Data-centre operators must replace a failed fan in a 1U network switch without stopping it. They need a hot-swap fan module: a plug-in unit, several to a switch, that draws air through the chassis and blows it out through the rear panel. Each carries off about 100 W at a 15 K rise, running continuously in air up to 60 °C. A technician pushes it home, frees it and pulls it out with one hand. A No. 2 cross-head driver secures it against careless removal, and no part may come loose.

The bay exists: 40.5 mm square inside, of 1 mm sheet, behind a 1 mm face plate. Depths run from the plate's front. Each side wall has an 8 mm high opening at mid-height, 2.8 to 9 mm deep. The left wall has another, 9 to 20 mm above centre, 1 to 7.5 mm deep. The socket takes a 1.6 x 14 mm card edge (ten contacts a side, 1.27 mm pitch), 10.4 mm below centre, tip at 115 mm, and resists with up to 30 N. A 3 mm deep roof fence at 87 mm has a 7.5 mm central gap. A floor rib, 6 mm wide and 3 mm high, starts at 91 mm. The fan section must fit our 40 mm test duct, with holes on a 32 mm square.

| Item | Target or limit |
|---|---|
| Volume | 60,000 a year |
| Factory cost | €16 |
| Front height | 1U, 44.45 mm |
| Projection from plate | 32 mm |
| Reach beyond bay's inner side faces | 3.5 mm |
| Mass | 140 g |
| Free flow | at least 0.75 m³/min |
| Shut-off pressure | at least 450 Pa |
| Supply | 12 V, 20 W |
| Pull on grip, unsecured | 100 N |
| Release squeeze | 12 N a side |
| Driver torque | 0.5 N·m |
| Exhaust openings | 5.5 mm across, 30 N finger push |
| Chassis contacts | 15 mm apart |
| Housings, rotors | flame class V-0 |

# The design

**Enough pressure from a 40 mm square**

I start with the air. At 60 °C, where air weighs 1.06 kg/m³, 100 W at 15 K needs 100 / (1.06 x 1005 x 15) = 0.0063 m³/s, or 6.3 l/s. That is half the free flow asked for, so the hard number is the 450 Pa that pushes air through a packed chassis.

The bay and the test duct fix a 40 mm frame, which leaves room for a rotor of 36.6 mm. One rotor at 15,800 rpm has a tip speed of 30 m/s, and 450 Pa then asks a pressure coefficient of 450 / (1.2 x 30.3²) = 0.41. Two rotors in line, the second at 12,200 rpm (23 m/s), share the work at 450 / (1.2 x (30.3² + 23.4²)) = 0.26. To reach that loading alone, a single rotor would have to run at about 20,000 rpm. I take two, turning in opposite senses, so that the second recovers the swirl of the first as pressure. The depth is there: the socket puts the card's tip 115 mm behind the plate.

Each rotor sits directly on a bought outer-rotor motor, 10 W at the inlet and 7 W at the outlet. The sum of 17 W leaves 3 W under the limit. The motors draw 0.83 and 0.58 A, each through its own 2 A way of the plug.

The motors stand back to back in two cases, 25.5 and 30.5 mm long, which make a fan of 56 mm. Three vanes in each case carry the motor's seat and meet those of the other case as struts. The seat's floor is 2 mm thick, because a motor that rocks on a soft seat would resonate below its running speed. I estimate the inlet rotor's critical speed at 21,700 rpm when warm, still to be tested.

Mass speaks against zinc cases. The motors weigh 44 g. The fan's barrel alone is about π(20.3² − 18.7²) x 56 = 11 cm³, which is over 70 g in die-cast zinc and about 17 g in glass-filled PBT. PBT-GF30 V0 is also stiff enough for the seats, and I use it for the impellers too. Their blades do not overlap along the axis, so each impeller leaves its mould in a straight pull. Tip gaps run from about 0.43 to 0.63 mm along the drafted bores.

**A handle that air blows through**

The fan fills the whole face, so a solid knob would sit in the exhaust. A folding bail would leave the air free, but it needs pivots and a separate release. I make the handle a duct that ends in a hollow pull loop, and air leaves above, below and through it. The loop ends 27.5 mm in front of the plate. A rim of 42 mm square laps the bay's edge by 0.75 mm all round and takes the push, so the card never bottoms in its socket.

For holding, the bay offers openings in thin side walls. Separate catches with springs would add two mouldings, two springs and their assembly, which the €16 speaks against. I mould a latch into each cheek of the loop. It is rooted near the nose, 25.6 mm ahead of its barb, so a small bend at the neck moves the barb far. The barb reaches 1.85 mm past the bay's inner face, or 2.1 mm if the module sits hard to one side. Squeezing the pad closes a 1.0 mm gap to a web 10.9 mm from the neck. As a rigid hinge that draws the barb in by 1.0 x 25.6 / 10.9 = 2.35 mm, and the neck's own bending adds a little. The web then protects the neck from a strong hand.

The catch face must not slip under a pull. The line from neck to contact lies about 18° off the axis. A face undercut by more than that is drawn outward by the pull, even without friction. I give it 28°, since a bending neck is no true hinge. On the way in, a 33° ramp bends the latches by itself.

**A lock on someone else's sheet**

A plain captive screw would need a thread in the face plate, where 1 mm of sheet holds only two turns, and I may not change the plate. So the lock brings its own nut: a steel pawl on an M3 screw in the upper left corner. Turning the screw clockwise swings the pawl 90° out through the wall's upper opening until its tail meets a stop. Further turning draws it onto the back of the plate, with 2.05 mm of catch. A nylon pellet in the thread gives the drag that swings it, and stops the screw from shaking loose.

At 0.5 N·m an M3 screw pulls about 0.5 / (0.2 x 0.003) = 830 N, too much for a plastic rim. The screw therefore has a 4 mm shoulder, 3.0 mm long, against 3.2 mm of rim and plate. After 0.2 mm of squeeze the pawl lands on steel, and any further pull stays between screw and pawl. A clip behind a cradle keeps the screw captive, and a small spring keeps the pawl stowed.

A pawl that was fully tightened stays on the shoulder and swings in and out with the screw. Its arm therefore has a 12° ramp, which leads it behind the plate again.

**Closing the chassis across the airway**

The exhaust needs a finger guard and the chassis needs its shielding continued. One stamping for both fails at either thickness. At 0.5 mm the contact fingers would be (0.5 / 0.15)³ = 37 times as stiff as at 0.15 mm; at 0.15 mm the guard would be as much too soft. I use two pieces of stainless spring strip: a 0.5 mm honeycomb with cells of 4 mm, and a 0.15 mm frame with sixteen fingers at 10 mm pitch. The fingers stand 0.35 mm into the bay's walls. A 6.5 mm spacer behind them puts nearly 12 mm between guard and blades, for less noise.

**Making and stacking it**

At 60,000 a year the plastics are moulded and the sheet is stamped in progressive dies. Handle, spacer and carrier are PC-ABS V0, tough enough for latches. The handle needs two side slides for latches and grip, and a third from below for the hooks' throats. Motors, tie and board screws, inserts, clip, pellet, tape, label, header and plug are bought.

The carrier at the inlet holds the card under a shelf, on two pegs that take the socket's push. Its key tab passes the roof fence. Upside down, the 22 mm wide fork meets that fence before the card reaches the socket.

Assembly starts with the handle: inserts, pawl, spring, screw with pellet, clip. Then come grille, shield, spacer, the two finished fan cases and the carrier, each layer on two pegs that fit one way round only. Three M3 x 70 screws close the stack; the fourth corner carries the motors' eight leads. Board, plug, a tape over the leads and the warning label on the handle finish it.

Each tie screw is tightened 0.15 N·m above the running torque of its own locking patch, which gives 0.15 / (0.2 x 0.003) = 250 N. A driver with one fixed torque will not do, because the patches vary.

**Check**

- Volume: not shown yet. Moulding and stamping suit 60,000 a year, but the time to glue and balance two rotors a module must be worked out.
- No loose parts: to be tested under vibration. The lock screw is captive, and locking patches hold the tie screws.
- Height: met, 42 mm of 44.45 mm.
- Projection: met, 27.5 mm of 32 mm.
- Side reach: met, about 2.75 mm of 3.5 mm at worst, while the pawl swings with the module hard to the left.
- Mass: met, 115 g of 140 g.
- Supply: met in steady running, 17 W of 20 W. The motors' starting peak is still to be worked out.
- Test duct: met, 40 mm frame with 3.5 mm holes on a 32 mm square.
- Free flow, pressure and 100 W at 15 K: to be tested. The motors are rated for 0.90 m³/min and 570 Pa together, less the losses in guard and handle, which I must still calculate. Nothing seals the stack but its close faces.
- 100 N pull: to be tested. I estimate 14 MPa in the loop and 40 MPa in the barbs' throats, still to be compared with the strength of PC-ABS at 60 °C.
- Squeeze: to be tested, estimated at 7.5 N at the stop. One hand pinches both pads and pulls.
- 0.5 N·m: to be tested. The recess seats a No. 2 driver 1.5 mm deep. With unlucky tolerances a refitted pawl may stall on its ramp, where it still clamps; those tolerances need a sum before release.
- Exhaust openings: met, 4.6 mm of 5.5 mm across corners. The 30 N push is to be tested.
- Contacts: met, 10 mm apart against 15 mm.
- V-0: not shown yet. Both plastics are V-0 grades, but must be rated so at the spacer's 1.1 mm wall and the blades' edges, about 0.6 mm thick at the tips.
- Bay and socket: met in size; the body is 40 mm square and the card's tip lies 115 mm deep. The card's contacts are not in the model yet.
- Continuous running at 60 °C, and the socket's 30 N: to be tested.
- Cost: not costed. One-piece latches, a stack closed by three screws and straight-pull impellers serve it.

The inlet has no guard, and nothing ensures that the rotors stop before the module is fully out. So the loop's nose carries a warning to keep fingers away from the inlet until both rotors stand still. The hazard stays open: the inlet needs a guard, or the motors a brake that stops them in time. The warning is a yellow label of 11.6 x 5.6 mm with the sign for moving fan blades, 5 mm high, and the word WAIT. A recess keeps its edges from catching.

Two weak spots are unresolved. With the module forced against one wall, the shield's fingers deflect 0.6 mm and are stressed hard, up to an estimated 1140 MPa. Full-hard 301 yields at about 965 MPa, so they need a harder temper or more length. After a full tightening, the screw feels stopped a quarter turn into undoing, though the module is then free; the buyer must be asked whether that will do.

design.py (build123d, millimetres) builds the pieces and their assembly, and ends with product, the parts list, where each made piece names the folder of its shop programs. Its other words: bodies: what moves as one, the first standing still; joins: how the copies of a body hold; joints: a tree, each at 0 in the pose drawn; holds_by: the pair that keeps a setting, or hand, or load; flexible: thin and springy; stops: copies that meet at the end of a range; couples: gears, screws, belts and cables; springs: their two ends; cables: drawn only; order: each copy with the way it comes from, and how far; show: about six seconds of the product at work; stands: false if it is held, hung or bolted down; mounted: what a wall, door or bench holds; part_of: the larger machine; limbs: a latch, tab or flap that bends as part of its piece; yearly: how many are made in a year; spec: the ratings, loads, sizes and flows of such a product; turn: leaves its place by turning; tools: tool points with their payload. Part 1 of 2:

FILE: design.py
"""Hot-swap fan module for a 1U switch. The air runs along -y, from the card edge to the handle."""
from functools import cache
from math import cos, radians, sin, tan

from build123d import *


# The bay is the switch maker's own: a square tube of sheet behind a face plate of the same sheet. Each side wall has a window
# for a barb from 2.8 behind the rim, and the left wall one for the pawl, for 6.5 behind the face plate
BAY, BAY_SHEET = 40.5, 1
RIM = BAY + 1.5
AXIS_Z = RIM / 2  # the rim lies on the floor; y = 0 is the fan's outlet face
DRAFT = 0.6
SLOPE = tan(radians(DRAFT))

# Fan: standard face "fan 40"
FAN, FAN_R, FAN_LENGTH, SEAM_Y = 40, 4, 56, 25.5
TIE, TIE_HOLE, TIE_L = 16, 3.5, 70
TIES = [(-TIE, TIE), (TIE, TIE), (-TIE, -TIE)]
FREE_CORNER = (TIE, -TIE)
END_FLANGE, OUTLET_FLANGE, INLET_FLANGE = 4.8, 4.5, 3
BARREL_R, FLAT_HALF = 20.3, 6.2
BOSS_D, BOSS_H = 5.6, 1.8
BORE = 37.4
SPIGOT_D, GLUE_PLAY = 7, 0.15
CRUSH_R, CRUSH = 0.6, 0.03  # crush ribs centre each motor and each impeller while its glue sets
SEAT_D, SEAT_T, SEAT_HOLE, WEB_W = 22, 3, SPIGOT_D + GLUE_PLAY, 1.6  # motor seat and its three vanes
SEAT_FLOOR = 2  # stiff enough to keep the motor's rocking above its top speed
PEGS, PEG_D, PEG_HOLE, PEG_L = [(11.5, 17.4), (-17.4, -11.5)], 1.6, 1.75, 1.8  # they line up each layer with the next, one way round only
LEAD_ANGLE, LEAD_D, LEAD_PITCH, CHANNEL = -30, 0.8, 0.9, 2  # the leads' way along one web
NOTCH_Z, NOTCH_H = -11.3, 4
TAPE_T, TAPE_Y, TAPE_TOP, TAPE_UNDER = 0.15, (23.5, 58.5), 2.5, 2
TAPE_SUNK, TAPE_MARGIN = 0.2, 0.3  # it lies in a recess, clear of the bay

# Motors and impellers
BASE_D, BASE_T, CUP_D, CUP_L, CUP_Z = 21, 3, 19, 13, 3.8
TERMINAL_R, TERMINAL_L = 7.5, 2.4
IMPELLER_D, HUB_D, HUB_WALL, CAMBER = 36.6, 22, 1.4, 0.3
AEROFOIL = [1.2, 1.9, 2, 1.9, 1.8, 1.6, 1.4, 1.2, 0.9]  # a blade's width, from its leading edge to its trailing edge
HUB_SLOPE = tan(radians(1))
INLET = dict(blades=5, length=18, sweep=60, hand=1, hub=22, nose=3.5)
OUTLET = dict(blades=4, length=13.5, sweep=56, hand=-1, hub=14.5, nose=1)
INLET_RPM, OUTLET_RPM = 15800, 12200

# Spacer, shield and grille
SPACER, SPACER_R, SPACER_L, SPACER_BORE = 38.8, 3, 6.5, 36.6
SPACER_CORE_AT, SPACER_CORE_D = (17, 11.7), 2.2  # the corners are cored from the fan's side
SHIELD_T, SHIELD_FLAT, SHIELD_HOLE = 0.15, 19.1, 3.4
SHIELD_WINDOW, SHIELD_WINDOW_R = 35.2, 14
GRILLE, GRILLE_T, GRILLE_R = 38, 0.5, 2.5  # a plate of its own inside the shield, thick enough for a finger's push
HEX_FLATS, HEX_PITCH, HEX_FIELD_R = 4, 4.6, 17
FINGER_W, FINGER_PITCH, FINGER_TIP_R, FINGER_BAND = 8, 10, 2.6, 1
FINGER_BENDS = [(0.6, 82, 5.2), (3, 23, 2.2)]
FINGERS = [(k - 1.5) * FINGER_PITCH for k in range(4)]

# Handle
REAR_Y = -SPACER_L - SHIELD_T - GRILLE_T
DUCT, DUCT_R, DUCT_INSIDE, DUCT_BORE = 38.2, 3.5, 34.8, 38
RIM_R, RIM_BACK, RIM_FRONT = 2, -25, -27.5
RAMP_Y, RAMP_Z = -22, 13  # where the square mouth runs into the round bore
NOSE_Y = -52.5
CHEEK = [(21.5, -26.2), (17.3, -30.3), (15, -33.7), (13.8, -38), (13.4, -44), (13.1, -48.5), (12, -51.2), (9, -52.2), (4.5, -52.4), (0, NOSE_Y)]  # x, y
CREST = [(-26.6, 25), (-27.6, 17.8), (-29.7, 12.5), (-33.2, 9.1), (-38, 7), (-45, 5.7), (-54, 4.6)]  # y, z
LOOP_INSIDE = [(18.5, -25.3), (14.3, -29.4), (11.4, -33.4), (9.9, -39), (9.4, -43.5), (8.4, -46.6), (5.6, -49), (0, -49.7)]  # x, y
LOOP_GROOVE = [(9.45, -36), (9.38, -41), (9.25, -45), (8.6, -47.6), (6, -49.9), (0, -50.6)]  # x, y
GROOVE_PITCH, GROOVE_H = 2.5, 1.25
DISH = [(-30.4, 3.3), (-33, 4.7), (-37, 5.3), (-41, 5), (-45, 4.3), (-48.5, 3.3)]  # finger dish: y, z
DISH_DEPTH, DISH_LIP, TOOTH_PITCH, TOOTH_W = 1.3, 0.8, 2.4, 0.9
BADGE, BADGE_Y, BADGE_T = (12, 6), NOSE_Y + 0.25, 0.1  # recess for the warning label, its floor, and the label's thickness
INSERT_D, INSERT_L, INSERT_WALL = 4, 5, 1.5  # in bosses under the shield's fingers
INSERT_BOSS_L = INSERT_L + 0.5

# Latches, moulded with the handle: each bends at its neck, and its barb hooks round the edge of the bay's window
LATCH_H, SLOT_H, LATCH_ROOT, SLOT_END = 4.2, 6.4, -48.6, -16
PAD = [(13.75, -47.3), (14.1, -43.8), (15.7, -39.4), (19.3, -34.2)]  # x, y
KNUCKLE = [(19.2, -33.7), (16.7, -31), (17.3, -30.1), (18.3, -29.9), (19.4, -28.6), (19.5, -27.7), (18.6, -26.8)]
NOTCH_RIB_X, NOTCH_RIB_H = 18.1, 1.6
BARB_X, BARB_Y, HOOK_X, HOOK_ANGLE, HOOK_R = 22.1, -22.3, 19.4, 28, 0.4  # the catch is undercut, so that a pull draws the barb outward
HOOK_Y = BARB_Y + (BARB_X - HOOK_X) * tan(radians(HOOK_ANGLE))
BARB = [(18.6, BARB_Y - 1.5), (HOOK_X, BARB_Y - 0.5), (HOOK_X, HOOK_Y), (BARB_X, BARB_Y), (BARB_X, BARB_Y + 0.6), (19.2, -17.2), (16.4, -17.1)]  # the lead-in is flattened, so that it cannot jam
STRIP_X, STRIP_Y = 19.2, (BARB_Y - 1.1, BARB_Y + 2.9)  # under each barb a strip of the duct's wall is drafted downward, 0.2 deep
LATCH_BACK = [(15.7, -24), (13.4, -30), (12.2, -34), (11.8, -37), (11.65, LATCH_ROOT + 0.5), (11.35, LATCH_ROOT)]
WINDOW, WINDOW_Y, WINDOW_PITCH = (1.3, 2), -46, 2.2
WINDOW_FLOORS = [13.2, 12.9, 12.9, 13, 13.5, 14.5]
RIB_X, STOP_X, STOP_Y = 8.9, 10.8, -37  # the web behind the pad stops it when the barb is 2.6 in
LOBE_Y, LOBE_FLOOR = -50.4, 11.3  # the pocket in front of the latch's root
LATCH_PIVOT, LATCH_SWING = (12.7, LATCH_ROOT + 0.7), 5.2

# Screw lock: the screw swings the pawl out to its stop, and draws it onto the face plate until it meets the screw's shoulder,
# which takes all further torque. A pawl that stays tight on the shoulder swings in and out with the screw, and its ramp
# leads it behind the face plate. Undone further, it runs off the thread onto the pilot, and the screw turns free.
LOCK_X, LOCK_Z, LOCK_SEAT_Y = -15.5, 15.5, -27.2
LOCK_D, LOCK_PITCH, LOCK_L, HEAD_D, HEAD_H = 3, 0.5, 14.1, 6.5, 2.2
SQUEEZE = 0.2  # by which the rim and the screw give when the pawl is on the shoulder
SHOULDER_D, SHOULDER_L = 4, RIM_BACK + BAY_SHEET - SQUEEZE - LOCK_SEAT_Y
THREAD_FROM, THREAD_TO, PILOT_D = SHOULDER_L + LOCK_PITCH, 6.1, 2.35  # the pilot just passes the pawl's thread
CLIP_D, CLIP_T, CLIP_OUTSIDE, CLIP_AT = 1.9, 0.5, 4.5, 12.8  # groove for DIN 6799 1.9; the clip bears only the spring
PELLET_D, PELLET_GRIP, PELLET_L, PELLET_AT = 1.2, 0.1, 1.2, 4.8  # nylon in the thread: its drag swings the pawl and locks the screw
SPRING_D, SPRING_WIRE, SPRING_COILS, SPRING_FREE = 3.8, 0.3, 3, 6.5  # it keeps the pawl stowed, and starts it on the thread
PAWL_W, PAWL_T, PAWL_REACH, PAWL_Y = 7.4, 3, 6.8, -23.7
PAWL_RAMP, PAWL_RAMP_SKEW, PAWL_CREST = 12, 20, SHOULDER_D / 2 + 0.2  # the arm's lead-in begins 0.65 deep, and ends beside the shoulder's seat
TAIL_L, TAIL_LOW, TAIL_HIGH = 11.3, -1.15, 1.85  # the pawl's tail swings between the duct's roof and a pad on its left wall
POCKET_END, POCKET_LOW, CRADLE, CLIP_ROOM = -17.8, 7.9, (-15.9, -14.5), 1.5
LOCK_EAR, LOCK_WALL_X = (7, 8, 2.8), -11.4
PAWL_DRAW, PAWL_FREE, PAWL_BACK = PAWL_Y - LOCK_SEAT_Y - SHOULDER_L, LOCK_SEAT_Y + THREAD_TO - PAWL_Y, POCKET_END - PAWL_Y - PAWL_T
SPRING_L = CRADLE[0] - PAWL_Y - PAWL_T
PAWL_OUTLINE = [(-PAWL_W / 2, -PAWL_REACH, 1.5), (PAWL_W / 2, -PAWL_REACH, 1.5), (PAWL_W / 2, TAIL_LOW, 1.5), (TAIL_L, TAIL_LOW, 1.2), (TAIL_L, TAIL_HIGH, 1.2),
                (3.4, TAIL_HIGH, 1), (1.55, PAWL_W / 2, 3), (-PAWL_W / 2, PAWL_W / 2, PAWL_W / 2)]  # x, y, radius
CROSS = [(x * c - y * s, x * s + y * c) for c, s in ((1, 0), (0, 1), (-1, 0), (0, -1)) for x, y in ((0.9, -0.5), (1.9, -0.4), (1.9, 0.4), (0.9, 0.5))]
CROSS_DEPTH, CROSS_ANGLE = 1.7, 20  # seats an ISO 8764 PH2 driver 1.5 deep; the wings' ends are upright
CROSS_CORE = [(0.95, HEAD_H), (0.95, HEAD_H - CROSS_DEPTH), (0, HEAD_H - CROSS_DEPTH - 0.5)]
HEAD_PROFILE = [(HEAD_D / 2, 0), (HEAD_D / 2, 0.9), (HEAD_D / 2 - 0.1, 1.4), (HEAD_D / 2 - 0.5, 1.95), (HEAD_D / 2 - 1.1, HEAD_H)]
PILOT = [(0, -LOCK_L), (PILOT_D / 2 - 0.2, -LOCK_L), (PILOT_D / 2, 0.2 - LOCK_L), (PILOT_D / 2, -THREAD_TO)]
SHOULDER = [(SHOULDER_D / 2, -SHOULDER_L), (SHOULDER_D / 2, 0)]
GROOVES = [(CLIP_D, CLIP_AT, CLIP_AT + CLIP_T + 0.05), (PILOT_D, SHOULDER_L, THREAD_FROM)]  # the clip's and the thread's relief: d, from, to
PELLET_SEAT = Plane.YZ.offset(LOCK_D / 2) * Pos(0, -PELLET_AT)

# Rear carrier; y from the fan's inlet face
CARRIER_T, CARRIER_BORE, GUSSET_X = 4, 37, 18.2
TIE_SEAT, LEAD_GROOVE = 2, 2.2  # the tie screws' heads are sunk, and the leads cross in a groove
KEY_L, KEY_W, KEY_T = 7.5, 6.4, 2.4
SHELF_Z, SHELF_END, SHELF_T, RAIL_T = -9.6, 27, 2, 4.8
GUSSET = [(CARRIER_T, 12), (15, -1.5), (16, SHELF_Z + SHELF_T + 0.2), (SHELF_END, SHELF_Z + SHELF_T), (SHELF_END, SHELF_Z + 0.3), (20, SHELF_Z + 0.2), (CARRIER_T + 4, -13.5), (CARRIER_T, -13.8)]  # y, z
RAIL_X, CROSSBAR = (12.4, 17.6), 2.5
FORK_W, FORK_L, FORK_T, FORK_SLOT = 22, 15, 3.2, 7

# Interface board; y from its front edge
BOARD_Y, BOARD_W, BOARD_L, BOARD_T = 9, 35.6, 18, 1.6
TONGUE_W, TONGUE_L, TONGUE_LEAD = 14, 7, 1  # card edge of the switch maker's own pattern
BOARD_SCREWS, BOARD_HOLE, BOARD_PILOT = [(-15, 13), (15, 13)], 2.4, 1.6
BOARD_SCREW_D, BOARD_SCREW_L = 2, 6
BOARD_PEGS = [(-15, 8), (15, 8)]  # they place the card edge, and take the socket's force
HEADER, HEADER_Y, HEADER_PITCH = (15.75, 6.1, 2), 7, 1.5  # Molex Pico-Lock
PLUG, PLUG_GRIP, PLUG_PROUD = (13.5, 5.5, 1.5), 0.04, 1
PLUG_Y = (PLUG[1] - HEADER[1]) / 2 - PLUG_PROUD
LEADS = {"12V": "red", "PWM": "blue", "TACH": "yellow", "GND": "black"}
WAYS = [(signal, motor) for signal in LEADS for motor in ("OUTLET", "INLET")]  # the header's ways, from 1
BOARD_OUTLINE = [(BOARD_W / 2, 0), (BOARD_W / 2, BOARD_L), (TONGUE_W / 2, BOARD_L), (TONGUE_W / 2, BOARD_L + TONGUE_L - TONGUE_LEAD), (TONGUE_W / 2 - TONGUE_LEAD, BOARD_L + TONGUE_L)]
BOARD_OUTLINE += [(-x, y) for x, y in BOARD_OUTLINE[::-1]]


def across(y):
    """The plane across the air at y, with x and z as its axes; it faces the handle."""
    return Plane.XZ.offset(-y)


def polar(r, angle):
    return r * cos(radians(angle)), r * sin(radians(angle))


def plan(points, half_height, shift=0):
    """An upright prism on a curve that runs from the right side round to the middle of the nose."""
    with BuildPart() as prism:
        with BuildSketch():
            with BuildLine():
                side = [(x + shift * bool(x), y) for x, y in points]
                Spline(*side, *[(-x, y) for x, y in side[-2::-1]])
                Line(side[0], (-side[0][0], side[0][1]))
            make_face()
        extrude(amount=half_height, both=True)
    return prism.part


def profile(points, half_width=25):
    """A prism along x on a side outline that is the same above and below the axis."""
    with BuildPart() as prism:
        with BuildSketch(Plane.YZ):
            with BuildLine():
                upper, lower = Spline(*points), Spline(*[(y, -z) for y, z in points])
                Line(upper @ 0, lower @ 0)
                Line(upper @ 1, lower @ 1)
            make_face()
        extrude(amount=half_width, both=True)
    return prism.part


def wedge(height, y0, y1, taper, x0=8, x1=24):
    """A bar on the right side, drafted for the side core: height holds at the cheek's waist."""
    with BuildPart() as bar:
        with BuildSketch(across(y0)):
            inner, outer = (height / 2 + taper * SLOPE * (x - 13) for x in (x0, x1))
            Polygon((x0, -inner), (x1, -outer), (x1, outer), (x0, inner), align=None)
        extrude(amount=y0 - y1)
    return bar.part


def both_sides(part):
    return [part, part.mirror(Plane.YZ)]


@cache
def handle_bore():
    """The air's way through the handle: round at the fan, then the inside of the loop."""
    with BuildPart() as front:
        with BuildSketch(across(RAMP_Y)):
            Rectangle(DUCT, 2 * RAMP_Z)
        extrude(amount=RAMP_Y - NOSE_Y, taper=DRAFT)
        add(plan([(22, RAMP_Y), *LOOP_INSIDE], DUCT), mode=Mode.INTERSECT)
    with BuildPart() as room:
        with BuildSketch(across(REAR_Y)):
            Rectangle(DUCT, DUCT)
        extrude(amount=REAR_Y - RAMP_Y)
        add(front.part)
        with BuildSketch():  # ribs on the web behind each pad
            Polygon((RIB_X, -46), (STOP_X, -46), (STOP_X, STOP_Y), (RIB_X + 0.2, STOP_Y), align=None)
            mirror(about=Plane.YZ)
        extrude(amount=SLOT_H / 2 + 1.2, both=True, mode=Mode.SUBTRACT)
        with BuildSketch(across(RIM_FRONT)):  # the pad that stops the pawl's tail
            with Locations((LOCK_X + TAIL_LOW, SLOT_H / 2 - 0.2)):
                Rectangle(4, 7, align=(Align.MAX, Align.MIN))
        extrude(amount=RIM_FRONT - POCKET_END - 1, taper=DRAFT, mode=Mode.SUBTRACT)
        with BuildSketch(across(REAR_Y)):
            Circle(DUCT_BORE / 2)
            Rectangle(DUCT_INSIDE + 0.3, DUCT_INSIDE + 0.3, mode=Mode.INTERSECT)
        extrude(amount=REAR_Y - NOSE_Y, taper=DRAFT, mode=Mode.INTERSECT)
    return room.part


@cache
def loop_grooves():
    with BuildPart() as grooves:
        with BuildSketch(across(LOOP_GROOVE[0][1])):
            with GridLocations(1, GROOVE_PITCH, 1, 3):
                Rectangle(30, GROOVE_H)
        extrude(amount=16, taper=DRAFT)
        add(plan(LOOP_GROOVE, SLOT_H), mode=Mode.INTERSECT)
    return grooves.part


def handle_mouth():
    """The square mouth above and below the loop, whose corners ramp into the bore."""
    half = DUCT_INSIDE / 2
    with BuildPart() as mouth:
        with BuildSketch(across(RAMP_Y)):
            Polygon((12, 9.5), (half, half - 0.6), (half, half), (LOCK_WALL_X, half), (LOCK_WALL_X, 9.5), align=None)
            Polygon((-12, -9.5), (-half, 0.6 - half), (-half, -half), (half, -half), (half, 0.6 - half), (12, -9.5), align=None)
        extrude(amount=9, taper=-DRAFT)
        with BuildSketch():
            Polygon((0, RAMP_Y), (0, RAMP_Y - 9), (26, RAMP_Y - 9), (26, RIM_FRONT), (DUCT_BORE / 2 + 0.1, RAMP_Y), align=None)
        revolve(axis=Axis.Y, mode=Mode.INTERSECT)
    return mouth.part


def pull_loop():
    with BuildPart() as lobes:  # the cheeks end in round lobes beside the flat nose
        with BuildSketch(Plane.YZ):
            with BuildLine():
                FilletPolyline((-20, 12), (NOSE_Y + 0.2, 4.2), (NOSE_Y + 0.2, -4.2), (-20, -12), radius=4.4)
                Polyline((-20, 12), (-20, -12))
            make_face()
            with Locations((-28, 0)):
                Rectangle(16, 60)
        extrude(amount=25, both=True)
        with BuildSketch():
            Polygon((-13.4, -36), (-10.4, NOSE_Y - 0.3), (10.4, NOSE_Y - 0.3), (13.4, -36), align=None)
            fillet(vertices().group_by(Axis.Y)[0], 6)
        extrude(amount=10, both=True)
    with BuildPart() as loop:
        add(plan(CHEEK, 30))
        add(profile(CREST), mode=Mode.INTERSECT)
        fillet([e for e in edges() if e.bounding_box().min.Y < NOSE_Y + 1 and e.length > 30], 0.9)
        add(lobes.part, mode=Mode.INTERSECT)
        with BuildSketch(across(RIM_BACK)):
            RectangleRounded(RIM, RIM - 1.2, RIM_R)
        extrude(amount=30, mode=Mode.INTERSECT)
    return loop.part


def dish_lips():
    """The raised crescents above and below each pad."""
    with BuildPart() as lips:
        add(profile([(y, z + DISH_LIP) for y, z in DISH[:3]]))
        add(profile(DISH), mode=Mode.SUBTRACT)
        add(plan([(x + max(0, y + 39) / 12 - 0.2, y) if x else (x, y) for x, y in CHEEK], 10), mode=Mode.INTERSECT)
    return lips.part


def dish_pockets():
    """The rows of pockets that leave grip teeth beside each pad."""
    with BuildPart() as pockets:
        add(profile(DISH))
        add(plan(CHEEK, 10, -DISH_DEPTH), mode=Mode.SUBTRACT)
        with Locations(*[(0, DISH[0][0] - TOOTH_PITCH * k, 0) for k in range(1, 7)]):
            Box(50, TOOTH_W, 20, mode=Mode.SUBTRACT)
    return pockets.part


def latch_slot():
    with BuildPart() as slot:
        add(wedge(SLOT_H, LATCH_ROOT, SLOT_END, 1))
        with BuildSketch():
            Polygon((0, LATCH_ROOT), (STOP_X + 0.12, LATCH_ROOT), (STOP_X, STOP_Y), (0, STOP_Y), align=None)
        extrude(amount=SLOT_H, both=True, mode=Mode.SUBTRACT)
    return slot.part


def latch():
    """The right latch: neck, windowed pad, knuckle, arm and barb."""
    neck, root = PAD[0][0], LATCH_BACK[-1]
    with BuildPart() as arm:
        with BuildSketch():
            with BuildLine():
                Spline(*PAD)
                Polyline(PAD[-1], *KNUCKLE, *BARB, *LATCH_BACK, (neck, root[1]), PAD[0])
            make_face()
            fillet(vertices().sort_by_distance((HOOK_X, HOOK_Y, 0))[0], HOOK_R)
        extrude(amount=LATCH_H, both=True)
        add(wedge(LATCH_H, NOSE_Y, SLOT_END, -1), mode=Mode.INTERSECT)
        with BuildSketch():  # rib between the pad and the knuckle
            Polygon((16, PAD[-1][1]), (NOTCH_RIB_X, PAD[-1][1]), (NOTCH_RIB_X, -29), (16, -29), align=None)
        extrude(amount=NOTCH_RIB_H / 2, both=True)
        with BuildSketch():  # the root spreads over the height of the slot
            Polygon(root, (neck, root[1]), (neck - 0.8, LOBE_Y), (root[0], LOBE_Y), align=None)
        extrude(amount=SLOT_H / 2, both=True)
        for k, floor in enumerate(WINDOW_FLOORS):
            with BuildSketch(Plane.YZ.offset(floor)):
                with Locations((WINDOW_Y + k * WINDOW_PITCH, 0)):
                    Rectangle(*WINDOW)
            extrude(amount=8, taper=-DRAFT, mode=Mode.SUBTRACT)
    return arm.part


def wall_strip():
    """The room beside the drafted strip of wall under the right barb."""
    with BuildPart() as strip:
        with BuildSketch(across(STRIP_Y[0])):
            Polygon((STRIP_X, 0), (STRIP_X - RIM * SLOPE, -RIM), (RIM / 2, -RIM), (RIM / 2, 0), align=None)
        extrude(amount=STRIP_Y[0] - STRIP_Y[1])
    return strip.part

def pawl_pocket():
    """Open to the left side: room for the pawl and its tail, and seats for the spring, the screw's pilot and the clip."""
    floor, roof, edge = -7.4, DUCT_INSIDE / 2 + 0.15, LOCK_X + PAWL_W / 2 + 0.3
    with BuildPart() as pocket:
        with BuildSketch(Plane.YZ.offset(floor)):
            with Locations((POCKET_END, POCKET_LOW)):
                RectangleRounded(POCKET_END - RIM_BACK - 0.15, RIM / 2 + 2 - POCKET_LOW, 0.5, align=(Align.MAX, Align.MIN))
        extrude(amount=-RIM / 2 - floor - 0.1, taper=-DRAFT)
        with BuildSketch(across(CRADLE[0])):
            Polygon((floor, roof), (floor, 25), (edge, 25), (edge, roof + (floor - edge) * SLOPE), align=None)
        extrude(amount=10, mode=Mode.SUBTRACT)
        for diameter, front, back in ((SPRING_D + 0.3, POCKET_END - 1, CRADLE[0]), (PILOT_D + 0.1, POCKET_END, CRADLE[1] + 1), (CLIP_OUTSIDE + 0.3, CRADLE[1], CRADLE[1] + CLIP_ROOM)):
            with BuildSketch(Plane.YZ.offset(LOCK_X)):
                with Locations((back, LOCK_Z)):
                    Rectangle(back - front, diameter, align=(Align.MAX, Align.CENTER))
            extrude(amount=-RIM / 2 - LOCK_X, taper=-DRAFT)
            with Locations(across(back) * Pos(LOCK_X, LOCK_Z)):
                Cylinder(diameter / 2, back - front, align=(Align.CENTER, Align.CENTER, Align.MIN))
    return pocket.part


@cache
def make_handle():
    with BuildPart() as handle:
        with BuildSketch(across(REAR_Y)):
            RectangleRounded(DUCT, DUCT - 0.3, DUCT_R)
            with Locations((-DUCT / 2, DUCT / 2 + 0.2)):  # raised corner behind the lock
                RectangleRounded(*LOCK_EAR, align=(Align.MIN, Align.MAX))
        extrude(amount=REAR_Y - RIM_BACK, taper=-DRAFT)
        with BuildSketch(across(REAR_Y)):
            with Locations(*TIES):
                Circle(INSERT_D / 2 + INSERT_WALL)
        extrude(amount=INSERT_BOSS_L, taper=-1)
        with BuildSketch(across(RIM_BACK)):
            RectangleRounded(RIM, RIM, RIM_R)
        extrude(amount=RIM_BACK - RIM_FRONT)
        fillet(faces().sort_by(Axis.Y)[0].edges(), 0.5)
        add([pull_loop(), dish_lips()])
        for room in (handle_bore(), handle_mouth(), loop_grooves(), dish_pockets(), *both_sides(latch_slot()), *both_sides(wall_strip()), pawl_pocket()):
            add(room, mode=Mode.SUBTRACT)
        add(both_sides(latch()))
        with BuildSketch(Plane.YZ.offset(LOBE_FLOOR)):  # D-shaped pocket in each lobe
            with Locations((LOBE_Y, 0)):
                Ellipse(1.2, 1.9)
                Rectangle(2, 4, align=(Align.MIN, Align.CENTER), mode=Mode.SUBTRACT)
        add(both_sides(extrude(amount=4, mode=Mode.PRIVATE)), mode=Mode.SUBTRACT)
        with BuildSketch(across(BADGE_Y)):  # recess for the warning label
            RectangleRounded(*BADGE, 1)
        extrude(amount=1, mode=Mode.SUBTRACT)
        with BuildSketch(across(LOCK_SEAT_Y)):  # seat of the lock screw's head
            with Locations((LOCK_X, LOCK_Z)):
                Circle(HEAD_D / 2 + 0.15)
                with Locations((3.5, -0.7)):
                    Rectangle(7, 5)
        extrude(amount=5, taper=-5, mode=Mode.SUBTRACT)
        with Locations(across(LOCK_SEAT_Y) * Pos(LOCK_X, LOCK_Z)):
            Hole(SHOULDER_D / 2 + 0.06, 3)
        for corner in (*TIES, FREE_CORNER):  # insert seats, cored on into the corners
            with BuildSketch(across(REAR_Y)):
                with Locations(corner):
                    Circle(TIE_HOLE / 2 + 0.1)
            extrude(amount=REAR_Y - (CRADLE[1] + CLIP_ROOM - 0.1 if corner == TIES[0] else RAMP_Y - 0.5), taper=1, mode=Mode.SUBTRACT)
        with BuildSketch(across(REAR_Y)):
            with Locations(*TIES):
                Circle(INSERT_D / 2 + 0.02)
        extrude(amount=INSERT_L, taper=0.75, mode=Mode.SUBTRACT)
        with BuildSketch(across(REAR_Y)):
            with Locations(*PEGS):
                Circle(PEG_D / 2)
        extrude(amount=-GRILLE_T - SHIELD_T - PEG_L)
    return handle.part


def make_warning_label():
    """z = 0 lies on the floor of the recess in the handle's nose."""
    with BuildPart() as label:
        with BuildSketch():
            RectangleRounded(BADGE[0] - 0.4, BADGE[1] - 0.4, 0.8)
        extrude(amount=BADGE_T)
    return label.part


def hex_centres():
    row = HEX_PITCH * sin(radians(60))
    grid = [((i + j % 2 / 2) * HEX_PITCH, j * row) for j in range(-4, 5) for i in range(-4, 5)]
    return [(x, y) for x, y in grid if x * x + y * y < HEX_FIELD_R**2]


def make_grille():
    with BuildPart() as grille:
        with BuildSketch():
            RectangleRounded(GRILLE, GRILLE, GRILLE_R)
            with Locations(*hex_centres()):
                RegularPolygon(HEX_FLATS / 2, 6, major_radius=False, rotation=90, mode=Mode.SUBTRACT)
            with Locations(*TIES, FREE_CORNER):
                Circle(SHIELD_HOLE / 2, mode=Mode.SUBTRACT)
            with Locations(*PEGS):
                Circle(PEG_HOLE / 2, mode=Mode.SUBTRACT)
        extrude(amount=GRILLE_T)
    return grille.part


def make_shield():
    """A frame with sixteen contact fingers, which rise along z from a band on each side."""
    with BuildPart() as side:
        with BuildSketch(Plane.YZ):
            with BuildLine():
                middle = Line((SHIELD_FLAT - 1, SHIELD_T / 2), (SHIELD_FLAT, SHIELD_T / 2))
                for radius, angle, straight in FINGER_BENDS:
                    bend = JernArc(middle @ 1, middle % 1, radius + SHIELD_T / 2, angle)
                    middle = PolarLine(bend @ 1, straight, direction=bend % 1)
            trace(line_width=SHIELD_T)
        extrude(amount=SHIELD_FLAT, both=True)
        tip = middle @ 1
        with BuildSketch(Plane.XZ):
            with Locations(*[(x, tip.Y + 0.02) for x in FINGERS]):
                RectangleRounded(FINGER_W, 20, FINGER_TIP_R, align=(Align.CENTER, Align.MAX))
            Rectangle(2 * FINGERS[-1] + FINGER_W, 2 * (SHIELD_T + FINGER_BENDS[0][0] + FINGER_BAND))
        extrude(amount=-25, mode=Mode.INTERSECT)
    with BuildPart() as shield:
        with BuildSketch():
            Rectangle(2 * SHIELD_FLAT, 2 * SHIELD_FLAT)
        extrude(amount=SHIELD_T)
        with PolarLocations(0, 4):
            add(side.part)
        with BuildSketch():
            RectangleRounded(SHIELD_WINDOW, SHIELD_WINDOW, SHIELD_WINDOW_R)
            with Locations(*TIES, FREE_CORNER):
                Circle(SHIELD_HOLE / 2)
            with Locations(*PEGS):
                Circle(PEG_HOLE / 2)
        extrude(amount=SHIELD_T, mode=Mode.SUBTRACT)
    return shield.part


def spacer_cores():
    with BuildPart() as cores:
        with BuildSketch():
            Circle(SPACER_BORE / 2)
            with Locations(*TIES, FREE_CORNER):
                Circle(TIE_HOLE / 2)
        extrude(amount=SPACER_L, taper=1)
        with BuildSketch():
            with PolarLocations(SPACER_CORE_AT[0], 4):
                with GridLocations(1, 2 * SPACER_CORE_AT[1], 1, 2):
                    Circle(SPACER_CORE_D / 2)
            with Locations(*PEGS):
                Circle(SPACER_CORE_D, mode=Mode.SUBTRACT)
        extrude(amount=SPACER_L - 1.5, taper=1)
    return cores.part


def make_spacer():
    """z = 0 lies on the fan."""
    with BuildPart() as spacer:
        with BuildSketch():
            RectangleRounded(SPACER, SPACER, SPACER_R)
        extrude(amount=SPACER_L, taper=DRAFT)
        add(spacer_cores(), mode=Mode.SUBTRACT)
        with Locations(*[(x, y, SPACER_L) for x, y in PEGS]):
            Hole(PEG_HOLE / 2, SPACER_L - 1.5)
        with Locations(*PEGS):
            Cylinder(PEG_D / 2, PEG_L, align=(Align.CENTER, Align.CENTER, Align.MAX))
    return spacer.part


def case_bore(length):
    """The air's way, round the motor's seat and its vanes. The vanes of the two cases meet back to back as streamlined struts."""
    with BuildPart() as room:
        with BuildSketch():
            Polygon((0, 0), (BORE / 2 - 0.1, 0), (BORE / 2, SEAT_T + 0.5), (BORE / 2 + (length - SEAT_T) * SLOPE, length), (0, length), align=None)
        revolve(axis=Axis.Y)
        with BuildSketch(across(0)):
            Circle(SEAT_D / 2)
        extrude(amount=-SEAT_T, mode=Mode.SUBTRACT)
        for k, width in enumerate((CHANNEL + 2, WEB_W, WEB_W)):
            x, z = polar(1, LEAD_ANGLE + 120 * k)
            with BuildSketch(Plane((0, 0, 0), (z, 0, -x), (x, 0, z))):
                Trapezoid(width, SEAT_T - 0.2, 84, align=(Align.CENTER, Align.MIN))
                fillet(vertices().group_by(Axis.Y)[-1], 0.3 * width)
            extrude(amount=FAN / 2, mode=Mode.SUBTRACT)
    return room.part


def taped_corner(depth, thickness, margin, y0, y1):
    """A skin round the corner that carries the leads, from a depth under the fan's faces."""
    with BuildPart() as skin:
        with BuildSketch(across(y0)):
            for sunk, mode in ((depth - thickness, Mode.ADD), (depth, Mode.SUBTRACT)):
                RectangleRounded(FAN - 2 * sunk, FAN - 2 * sunk, FAN_R - sunk, mode=mode)
            with Locations((TAPE_UNDER - margin, TAPE_TOP + margin)):
                Rectangle(FAN, FAN, align=(Align.MIN, Align.MAX), mode=Mode.INTERSECT)
        extrude(amount=y0 - y1)
    return skin.part


def tape_recess(length):
    return taped_corner(TAPE_SUNK, 3, TAPE_MARGIN, 0, length + TAPE_MARGIN)


def fan_case(length, flange, outlet):
    """y = 0 is the seam between the cases; the mouth is at y = length."""
    with BuildPart() as waist:  # the four corner pockets between the flanges
        with BuildSketch():
            Polygon((BARREL_R, flange), (30, flange - 0.3), (30, length - END_FLANGE + 0.3), (BARREL_R, length - END_FLANGE), align=None)
            fillet(vertices().group_by(Axis.X)[0], 0.5)
        revolve(axis=Axis.Y)
        with BuildSketch(across(0)):
            with PolarLocations(FAN / 2, 4):
                Polygon((0, -FLAT_HALF), (0, FLAT_HALF), (-2, FLAT_HALF + 2.2), (-2, -FLAT_HALF - 2.2), align=None)
                Rectangle(1, 2 * FLAT_HALF, align=(Align.MIN, Align.CENTER))
        extrude(amount=-length, mode=Mode.SUBTRACT)
    with BuildPart() as case:
        with BuildSketch(across(0)):
            RectangleRounded(FAN, FAN, FAN_R)
        extrude(amount=-length)
        chamfer(faces().sort_by(Axis.Y)[-1].edges(), 0.3)
        add(waist.part, mode=Mode.SUBTRACT)
        with BuildSketch(across(flange - 0.5 if outlet else length - END_FLANGE - BOSS_H)):  # bosses round the tie screws
            for x, z in (*TIES, FREE_CORNER):
                with Locations((x * 0.9, z * 0.9)):
                    SlotCenterToCenter(0.2 * TIE * 2**0.5, BOSS_D, rotation=45 if x * z > 0 else -45)
            Circle(BARREL_R - 0.5, mode=Mode.SUBTRACT)
        extrude(amount=-BOSS_H - 0.5)
        add([case_bore(length), tape_recess(SEAM_Y - TAPE_Y[0] if outlet else length)], mode=Mode.SUBTRACT)
        with BuildSketch(across(0)):  # holes for the motor's spigot and terminals
            Circle(SEAT_HOLE / 2)
            with PolarLocations(SPIGOT_D / 2 - CRUSH + CRUSH_R, 3):
                Circle(CRUSH_R, mode=Mode.SUBTRACT)
            with Locations(polar(TERMINAL_R, LEAD_ANGLE)):
                Rectangle(TERMINAL_L + 0.2, CHANNEL + 0.4, rotation=LEAD_ANGLE)
        extrude(amount=-SEAT_T, mode=Mode.SUBTRACT)
        with BuildSketch(across(0)):  # the seat is cored from behind
            Circle(SEAT_D / 2 - 1.3)
            Circle(SEAT_HOLE / 2 + 1.5, mode=Mode.SUBTRACT)
        extrude(amount=SEAT_FLOOR - SEAT_T, mode=Mode.SUBTRACT)
        with BuildSketch(across(0)):  # the leads run out in a channel
            with Locations(polar(TERMINAL_R, LEAD_ANGLE)):
                Rectangle(BARREL_R + 1 - TERMINAL_R, CHANNEL, rotation=LEAD_ANGLE, align=(Align.MIN, Align.CENTER))
        extrude(amount=-(CHANNEL - 0.1), mode=Mode.SUBTRACT)
        with BuildSketch(across(0)):
            with Locations((FAN / 2, NOTCH_Z)):
                Polygon((0, -NOTCH_H / 2), (0, NOTCH_H / 2), (-5, NOTCH_H / 2 - 0.1), (-5, 0.1 - NOTCH_H / 2), align=None)
            Circle(BARREL_R, mode=Mode.SUBTRACT)
            with Locations(*TIES, FREE_CORNER):
                Circle(TIE_HOLE / 2)
        extrude(amount=-length, mode=Mode.SUBTRACT)
        with Locations(*[across(y) * Pos(at) for y in (0, length)[not outlet:] for at in PEGS]):
            Cylinder(PEG_HOLE / 2, 2 * (PEG_L + 0.4), mode=Mode.SUBTRACT)
        if not outlet:
            with Locations(*[across(0) * Pos(at) for at in PEGS]):
                Cylinder(PEG_D / 2, PEG_L, align=(Align.CENTER, Align.CENTER, Align.MIN))
    return case.part


def make_outlet_case():
    """Turned over, so that its mouth is at y = -SEAM_Y."""
    return fan_case(SEAM_Y, OUTLET_FLANGE, True).mirror(Plane.XZ)


def make_inlet_case():
    return fan_case(FAN_LENGTH - SEAM_Y, INLET_FLANGE, False)


def blade_stations(length, sweep, hand, **_):
    """Height, angle and width along a blade, from the hub's rim up. It is flattest and thickest where the air meets it."""
    shares = [k / (len(AEROFOIL) - 1) for k in range(len(AEROFOIL))]
    return [(length * s, hand * sweep * (s - hand * CAMBER * s * (1 - s)), width) for s, width in zip(shares, AEROFOIL[::-hand])]


def under_blade(rotor):
    """The room between a blade and the plane of the hub's rim."""
    stations, sections = blade_stations(**rotor), []
    for z, angle, _ in stations:
        edge = rotor["hand"] * (stations[-1][2] / 2 + 0.05 + (rotor["length"] - z) * HUB_SLOPE)
        end = [Vector(r, edge, z).rotate(Axis.Z, stations[-1][1]) for r in (26, 8)]
        sections.append(Wire.make_polygon([(*polar(8, angle), z), (*polar(26, angle), z), *end]))
    return Solid.make_loft(sections) - Solid.make_cylinder(HUB_D / 2 - 0.7, rotor["hub"])


def hub_room(rotor):
    with BuildPart() as room:
        with BuildSketch(Plane.XZ):
            seat, top, nose = (CUP_D + GLUE_PLAY) / 2, rotor["hub"] - HUB_WALL, rotor["nose"]
            dome = [(seat - 0.7, CUP_L), (seat - 0.8, top - nose + 1), (seat - nose, top)] if nose > HUB_WALL else [(seat - 2, CUP_L), (seat - 2.2, top + 0.2)]
            Polygon((0, 0), (seat + CUP_L * HUB_SLOPE, 0), (seat, CUP_L), *dome, (0, dome[-1][1]), align=None)
        revolve(axis=Axis.Z)
        with BuildSketch(Plane.XY.offset(CUP_L)):
            with PolarLocations(CUP_D / 2 - CRUSH + CRUSH_R, rotor["blades"]):
                Circle(CRUSH_R)
        extrude(amount=1 - CUP_L, mode=Mode.SUBTRACT)
    return room.part


def impeller(rotor):
    hub_r, length = HUB_D / 2, rotor["length"]
    with BuildPart() as blade:
        for z, angle, width in blade_stations(**rotor):
            with BuildSketch(Plane.XY.offset(z)):
                with Locations(polar(hub_r + 3.5, angle)):
                    Rectangle(10, width, rotation=angle)
        loft()
        Cylinder(IMPELLER_D / 2, 2 * length + 2, mode=Mode.INTERSECT)
    with BuildPart() as pad:  # under a blade the hub is drafted the other way
        Cone(hub_r + 0.05, hub_r + 0.05 + length * HUB_SLOPE, length, align=(Align.CENTER, Align.CENTER, Align.MIN))
        add(under_blade(rotor), mode=Mode.INTERSECT)
    with BuildPart() as wheel:
        Cone(hub_r, hub_r - rotor["hub"] * HUB_SLOPE, rotor["hub"], align=(Align.CENTER, Align.CENTER, Align.MIN))
        fillet(edges().group_by(Axis.Z)[-1], rotor["nose"] - 0.1)
        with PolarLocations(0, rotor["blades"]):
            add([blade.part, pad.part])
        add(hub_room(rotor), mode=Mode.SUBTRACT)
    return wheel.part


def make_inlet_impeller():
    return impeller(INLET)


def make_outlet_impeller():
    return impeller(OUTLET)


def make_stator():
    """Bearing tube, driver and windings of an outer-rotor motor; z = 0 lies on the case's seat."""
    with BuildPart() as stator:
        with BuildSketch(Plane.XZ):
            Polygon((0, 0.2 - SEAT_T), (SPIGOT_D / 2, 0.2 - SEAT_T), (SPIGOT_D / 2, 0), (BASE_D / 2, 0), (BASE_D / 2, BASE_T), (7.8, BASE_T),
                    (7.8, CUP_L + 2), (1.52, CUP_L + 2), (1.52, 0), (0, 0), align=None)
        revolve(axis=Axis.Z)
        with Locations((TERMINAL_R, 0, 0)):
            Box(TERMINAL_L, CHANNEL + 0.2, SEAT_T - 0.1, align=(Align.CENTER, Align.CENTER, Align.MAX))
    return stator.part


def make_rotor():
    with BuildPart() as rotor:
        with BuildSketch(Plane.XZ):
            top = CUP_Z + CUP_L
            Polygon((0, 0.1), (1.5, 0.1), (1.5, CUP_L + 2.05), (3, CUP_L + 2.05), (3, top - 0.8), (8.1, top - 0.8), (8.1, CUP_Z), (CUP_D / 2, CUP_Z), (CUP_D / 2, top), (0, top), align=None)
        revolve(axis=Axis.Z)
    return rotor.part


@cache
def carrier_opening():
    """The inlet, and the bay for the header between the rails."""
    with BuildPart() as room:
        with BuildSketch(across(0)):
            Circle(CARRIER_BORE / 2)
            with Locations((0, (FORK_T - KEY_T) / 2)):
                Rectangle(2 * GUSSET_X - 0.2, FAN - KEY_T - FORK_T, mode=Mode.INTERSECT)
        extrude(amount=-CARRIER_T, taper=1)
        with BuildSketch(Plane.XY.offset(SHELF_Z - 0.2)):
            side = [(15.2, CARRIER_T - 1), (RAIL_X[0], 15), (RAIL_X[0] - 0.2, SHELF_END - CROSSBAR)]
            Polygon(*side, *[(-x, y) for x, y in side[::-1]], align=None)
        extrude(amount=RAIL_T + 1)
    return room.part


def make_carrier():
    with BuildPart() as gusset:
        with BuildSketch(Plane.YZ):
            Polygon(*GUSSET, align=None)
        extrude(amount=FAN / 2, dir=(1, 0, 0))
        with BuildSketch(across(0)):
            with Locations(((GUSSET_X + FAN / 2) / 2, 0)):
                Rectangle(FAN / 2 - GUSSET_X, FAN)
        extrude(amount=-SHELF_END, taper=DRAFT, mode=Mode.INTERSECT)
    with BuildPart() as carrier:
        with BuildSketch(across(0)):
            RectangleRounded(FAN, FAN, FAN_R)
        extrude(amount=-CARRIER_T, taper=DRAFT)
        add(both_sides(gusset.part))
        with BuildSketch(Plane.YZ):  # shelf
            Polygon((CARRIER_T, SHELF_Z + 0.05), (SHELF_END, SHELF_Z + 0.35), (SHELF_END, SHELF_Z + SHELF_T - 0.05), (CARRIER_T, SHELF_Z + SHELF_T + 0.25), align=None)
        extrude(amount=GUSSET_X + 0.5, both=True)
        with BuildSketch(across(CARRIER_T)):  # rails and crossbar, flat underneath for the board
            with Locations((0, SHELF_Z + RAIL_T)):
                Rectangle(2 * RAIL_X[1] + 0.5, 2 * RAIL_T, align=(Align.CENTER, Align.MAX))
        rails = extrude(amount=CARRIER_T - SHELF_END, taper=DRAFT, mode=Mode.PRIVATE)
        add(rails.split(Plane.XY.offset(SHELF_Z)))
        for z, thick, outline in (
            (FAN / 2 - KEY_T, KEY_T, [(KEY_W / 2 + 1.2, 0), (KEY_W / 2 + 0.2, 1.5), (KEY_W / 2, KEY_L - 0.8), (KEY_W / 2 - 0.8, KEY_L), (0, KEY_L)]),  # key tab
            (-FAN / 2, FORK_T, [(FORK_W / 2, 0), (FORK_W / 2 - 1, FORK_L - 2), (FORK_W / 2 - 2.5, FORK_L), (FORK_SLOT / 2 + 2, FORK_L),
                                (FORK_SLOT / 2 + 0.2, FORK_L - 3), (FORK_SLOT / 2, 6), (FORK_SLOT / 2 - 2, 4), (0, 4)]),  # guide fork
        ):
            with BuildPart(mode=Mode.PRIVATE) as tab:
                with BuildSketch(Plane.XY.offset(z).shift_origin((0, CARRIER_T, z))):
                    Polygon(*outline, *[(-x, y) for x, y in outline[-2::-1]], align=None)
                extrude(amount=thick, dir=(0, 0, 1))
                with BuildSketch(across(0)):
                    with Locations((0, z + thick / 2)):
                        Rectangle(FAN, thick)
                extrude(amount=-SHELF_END, taper=DRAFT, mode=Mode.INTERSECT)
            add(tab.part)
        add([carrier_opening(), tape_recess(TAPE_Y[1] - FAN_LENGTH)], mode=Mode.SUBTRACT)
        with BuildSketch(across(0)):
            with Locations((FAN / 2, NOTCH_Z)):
                Rectangle(16, NOTCH_H)
        extrude(amount=-LEAD_GROOVE, mode=Mode.SUBTRACT)
        with Locations(*[Plane.ZX.offset(CARRIER_T) * Pos(z, x) for x, z in TIES]):
            CounterBoreHole(TIE_HOLE / 2, 3, CARRIER_T - TIE_SEAT, CARRIER_T)
        with Locations(across(0) * Pos(*FREE_CORNER)):
            Hole(TIE_HOLE / 2, CARRIER_T)
        with Locations(*[(x, BOARD_Y + y, SHELF_Z + RAIL_T) for x, y in BOARD_SCREWS]):
            Hole(BOARD_PILOT / 2, RAIL_T)
        with Locations(*[(x, BOARD_Y + y, SHELF_Z + 1) for x, y in BOARD_PEGS]):
            Cylinder(PEG_D / 2, 1 + BOARD_T, align=(Align.CENTER, Align.CENTER, Align.MAX))
        with Locations(*[across(0) * Pos(at) for at in PEGS]):
            Cylinder(PEG_D / 2, PEG_L, align=(Align.CENTER, Align.CENTER, Align.MIN))
    return carrier.part


def make_wire_tape():
    """Closes the corner in which the leads run."""
    return taped_corner(TAPE_SUNK, TAPE_T, 0, 0, TAPE_Y[1] - TAPE_Y[0])

def make_board():
    with BuildPart() as board:
        with BuildSketch():
            Polygon(*BOARD_OUTLINE, align=None)
            with Locations(*BOARD_SCREWS):
                Circle(BOARD_HOLE / 2, mode=Mode.SUBTRACT)
            with Locations(*BOARD_PEGS):
                Circle(PEG_HOLE / 2, mode=Mode.SUBTRACT)
        extrude(amount=BOARD_T)
    return board.part

def make_header():
    with BuildPart() as header:
        Box(*HEADER, align=(Align.CENTER, Align.CENTER, Align.MIN))
        with Locations((0, PLUG_Y, HEADER[2] / 2)):
            Box(PLUG[0] - PLUG_GRIP, PLUG[1], PLUG[2] - PLUG_GRIP, mode=Mode.SUBTRACT)
    return header.part


def make_plug():
    with BuildPart() as plug:
        Box(*PLUG)
    return plug.part


def make_pawl():
    """Its wide arm rides up a ramp onto the face plate and grips it; its long tail stops it at both ends of the swing."""
    with BuildPart() as pawl:
        with BuildSketch():
            Polygon(*[p[:2] for p in PAWL_OUTLINE], align=None)
            for x, y, radius in PAWL_OUTLINE:
                fillet(vertices().sort_by_distance((x, y, 0))[0], radius)
        extrude(amount=PAWL_T)
        with BuildSketch(Plane.XZ.rotated((0, 0, PAWL_RAMP_SKEW))):  # ramp on the arm's leading side
            with Locations((-PAWL_CREST, PAWL_T)):
                Rectangle(PAWL_W, PAWL_T, rotation=PAWL_RAMP, align=(Align.MAX, Align.MIN))
        extrude(amount=TAIL_L, both=True, mode=Mode.SUBTRACT)
        Hole(LOCK_D / 2)
    return pawl.part


def make_lock_screw():
    with BuildPart() as screw:
        with BuildSketch(Plane.XZ):
            with BuildLine():
                Spline(*HEAD_PROFILE[1:])
                Polyline(HEAD_PROFILE[-1], *CROSS_CORE, *PILOT, (LOCK_D / 2, 0.2 - THREAD_TO), (LOCK_D / 2, -SHOULDER_L), *SHOULDER, *HEAD_PROFILE[:2])
            make_face()
            for diameter, start, end in GROOVES:
                with Locations((diameter / 2, -start)):
                    Rectangle(1, end - start, align=(Align.MIN, Align.MAX), mode=Mode.SUBTRACT)
        revolve(axis=Axis.Z)
        with BuildSketch(Plane.XY.offset(HEAD_H - CROSS_DEPTH)):
            Polygon(*CROSS, align=None)
        extrude(amount=HEAD_H, mode=Mode.SUBTRACT)
        with Locations(PELLET_SEAT):
            Hole(PELLET_D / 2, PELLET_L)
    return screw.part


def make_pellet():
    """Its end is drawn as the pawl's thread shapes it; z = 0 is the crest of the screw's thread."""
    with BuildPart() as pellet:
        with Locations((0, 0, -PELLET_L)):
            Cylinder((PELLET_D + PELLET_GRIP) / 2, 2 * PELLET_L, align=(Align.CENTER, Align.CENTER, Align.MIN))
        with Locations((0, 0, -LOCK_D / 2)):
            Cylinder(LOCK_D / 2 + 0.04, LOCK_D, rotation=(90, 0, 0), mode=Mode.INTERSECT)
    return pellet.part


def make_lock_spring():
    with BuildPart() as spring:
        Cylinder(SPRING_D / 2, SPRING_L, align=(Align.CENTER, Align.CENTER, Align.MIN))
        Hole(SPRING_D / 2 - SPRING_WIRE)
    return spring.part


def make_clip():
    with BuildPart() as clip:
        with BuildSketch():
            Circle(CLIP_OUTSIDE / 2)
            Circle(CLIP_D / 2, mode=Mode.SUBTRACT)
            Rectangle(CLIP_OUTSIDE, 0.85 * CLIP_D, align=(Align.MIN, Align.CENTER), mode=Mode.SUBTRACT)
        extrude(amount=CLIP_T)
    return clip.part


def make_insert():
    with BuildPart() as insert:
        Cylinder(INSERT_D / 2, INSERT_L, align=(Align.CENTER, Align.CENTER, Align.MAX))
        Hole(1.5)
    return insert.part


def pan_screw(d, length, head_d, head_h, point):
    with BuildPart() as screw:
        Cylinder(head_d / 2, head_h, align=(Align.CENTER, Align.CENTER, Align.MIN))
        fillet(edges().group_by(Axis.Z)[-1], head_h / 2)
        Cylinder(d / 2, length, align=(Align.CENTER, Align.CENTER, Align.MAX))
        chamfer(edges().group_by(Axis.Z)[0], point)
        with BuildSketch(Plane.XY.offset(head_h)):
            Polygon(*[(x * d / 3.6, y * d / 3.6) for x, y in CROSS], align=None)
        extrude(amount=-head_h / 2, mode=Mode.SUBTRACT)
    return screw.part


def forward(x, y, z):
    """A piece whose z points to the handle."""
    return Location((x, y, AXIS_Z + z), (90, 0, 0))


def rearward(x, y, z):
    return Location((x, y, AXIS_Z + z), (-90, 0, 0))


def on_seat(way, lift=0):
    """On the motor seat of the inlet (1) or outlet (-1) case, with x along the leads."""
    x, z = polar(1, LEAD_ANGLE)
    return Plane((0, SEAM_Y + way * (SEAT_T + lift), AXIS_Z), (x, 0, z), (0, way, 0)).location


BOARD_AT = Vector(0, FAN_LENGTH + BOARD_Y, AXIS_Z + SHELF_Z - BOARD_T)
PLUG_AT = BOARD_AT + (0, HEADER_Y + PLUG_Y, BOARD_T + HEADER[2] / 2)

if __name__ == "__main__":
    stator, rotor, insert = make_stator(), make_rotor(), make_insert()
    tie_screw, board_screw = pan_screw(3, TIE_L, 5.6, 2.4, 0.35), pan_screw(BOARD_SCREW_D, BOARD_SCREW_L, 4, 1.5, 0.2)
    lock_seat = forward(LOCK_X, LOCK_SEAT_Y, LOCK_Z) * Rot(0, 0, CROSS_ANGLE)
    assembly = Compound(children=[
        Pos(0, 0, AXIS_Z) * make_handle(),  # Handle-1
        forward(0, -SPACER_L, 0) * make_shield(),  # EMI shield-1
        forward(0, -SPACER_L - SHIELD_T, 0) * make_grille(),  # Grille-1
        forward(0, 0, 0) * make_spacer(),  # Spacer-1
        Pos(0, SEAM_Y, AXIS_Z) * make_outlet_case(),  # Outlet case-1
        Pos(0, SEAM_Y, AXIS_Z) * make_inlet_case(),  # Inlet case-1
        on_seat(-1) * stator,  # Outlet stator-1
        on_seat(-1) * rotor,  # Outlet rotor-1
        on_seat(-1, CUP_Z) * make_outlet_impeller(),  # Outlet impeller-1
        on_seat(1) * stator,  # Inlet stator-1
        on_seat(1) * rotor,  # Inlet rotor-1
        on_seat(1, CUP_Z) * make_inlet_impeller(),  # Inlet impeller-1
        Pos(0, FAN_LENGTH, AXIS_Z) * make_carrier(),  # Carrier-1
        Pos(0, TAPE_Y[0], AXIS_Z) * make_wire_tape(),  # Wire tape-1
        *[rearward(x, REAR_Y, z) * insert for x, z in TIES],  # Insert
        *[rearward(x, FAN_LENGTH + TIE_SEAT, z) * tie_screw for x, z in TIES],  # Tie screw
        Pos(BOARD_AT) * make_board(),  # Interface board-1
        Pos(BOARD_AT + (0, HEADER_Y, BOARD_T)) * make_header(),  # Header-1
        Pos(PLUG_AT) * make_plug(),  # Lead plug-1
        *[Location(BOARD_AT + (x, y, 0), (180, 0, 0)) * board_screw for x, y in BOARD_SCREWS],  # Board screw
        lock_seat * make_lock_screw(),  # Lock screw-1
        lock_seat * PELLET_SEAT * make_pellet(),  # Lock pellet-1
        forward(LOCK_X, PAWL_Y + PAWL_T, LOCK_Z) * make_pawl(),  # Pawl-1
        forward(LOCK_X, CRADLE[0], LOCK_Z) * make_lock_spring(),  # Lock spring-1
        forward(LOCK_X, LOCK_SEAT_Y + CLIP_AT + CLIP_T, LOCK_Z) * make_clip(),  # Clip-1
        forward(0, BADGE_Y, 0) * make_warning_label(),  # Warning label-1
    ])


def lead(signal, motor):
    """One of the motors' eight leads: along the vane, down the corner, through the carrier's groove and taut to its way of the plug."""
    k, way = list(LEADS).index(signal), 1 if motor == "INLET" else -1
    layer, side = k // 2, k % 2 - 0.5
    (dx, dz), y = polar(1, LEAD_ANGLE), SEAM_Y + way * (layer + 0.5) * LEAD_PITCH
    web = [[r * dx - side * LEAD_PITCH * dz, y, AXIS_Z + r * dz + side * LEAD_PITCH * dx] for r in (TERMINAL_R + TERMINAL_L / 2, BARREL_R)]
    x, z = FAN / 2 - TAPE_SUNK - 0.5 - LEAD_PITCH * (way < 0), AXIS_Z + NOTCH_Z + (k - 1.5) * LEAD_PITCH
    turn = FAN_LENGTH + (LEAD_GROOVE + way * LEAD_PITCH) / 2
    stations = [(p, [dx, 0, dz]) for p in web] + [([x, at, z], [0, 1, 0]) for at in (SEAM_Y + 4, FAN_LENGTH - 1)]
    stations += [([15.5, turn, z + 0.4], [-1, 0, 0.3]), ([(WAYS.index((signal, motor)) - 3.5) * HEADER_PITCH, PLUG_AT.Y - PLUG[1] / 2, PLUG_AT.Z], [0, 1, 0])]
    return {"d": LEAD_D, "finish": f"{LEADS[signal]} plastic", "through": [["frame", p, d] for p, d in stations]}


def latch_limb(name, side):
    xs = sorted((side * (STOP_X + 0.5), side * (BARB_X + 0.5)))
    return {"name": name, "of": "Handle-1", "box": [[xs[0], LATCH_PIVOT[1], -LATCH_H / 2 - 0.4], [xs[1], SLOT_END - 0.5, LATCH_H / 2 + 0.4]],
            "at": [side * LATCH_PIVOT[0], LATCH_PIVOT[1], 0], "axis": [0, 0, side], "range": [0, LATCH_SWING]}


FRONT, REAR, LEFT, BELOW = [0, -1, 0], [0, 1, 0], [-1, 0, 0], [0, 0, -1]
LOCK_AT = [LOCK_X, PAWL_Y, AXIS_Z + LOCK_Z]
INLET_MOTOR = f"fan motor, inlet stage of fan 40 x 56, 12 V 10 W {INLET_RPM} rpm 32 CFM 330 Pa"
OUTLET_MOTOR = f"fan motor, outlet stage of fan 40 x 56, 12 V 7 W {OUTLET_RPM} rpm 32 CFM 240 Pa"
BLACK, ORANGE = "#26282b plastic", "#dd5426 plastic"

product = {
    "name": "Hot-swap fan module for a 1U switch",
    "yearly": 60000,
    "pieces": {
        "Handle": {"folder": "handle", "material": "PC-ABS V0", "finish": ORANGE},
        "EMI shield": {"folder": "shield", "material": "stainless spring steel 301", "finish": "stainless steel", "flexible": True},
        "Grille": {"folder": "grille", "material": "stainless spring steel 301", "finish": "stainless steel"},
        "Spacer": {"folder": "spacer", "material": "PC-ABS V0", "finish": BLACK},
        "Outlet case": {"folder": "outlet_case", "material": "PBT-GF30 V0", "finish": BLACK},
        "Inlet case": {"folder": "inlet_case", "material": "PBT-GF30 V0", "finish": BLACK},
        "Outlet impeller": {"folder": "outlet_impeller", "material": "PBT-GF30 V0", "finish": BLACK},
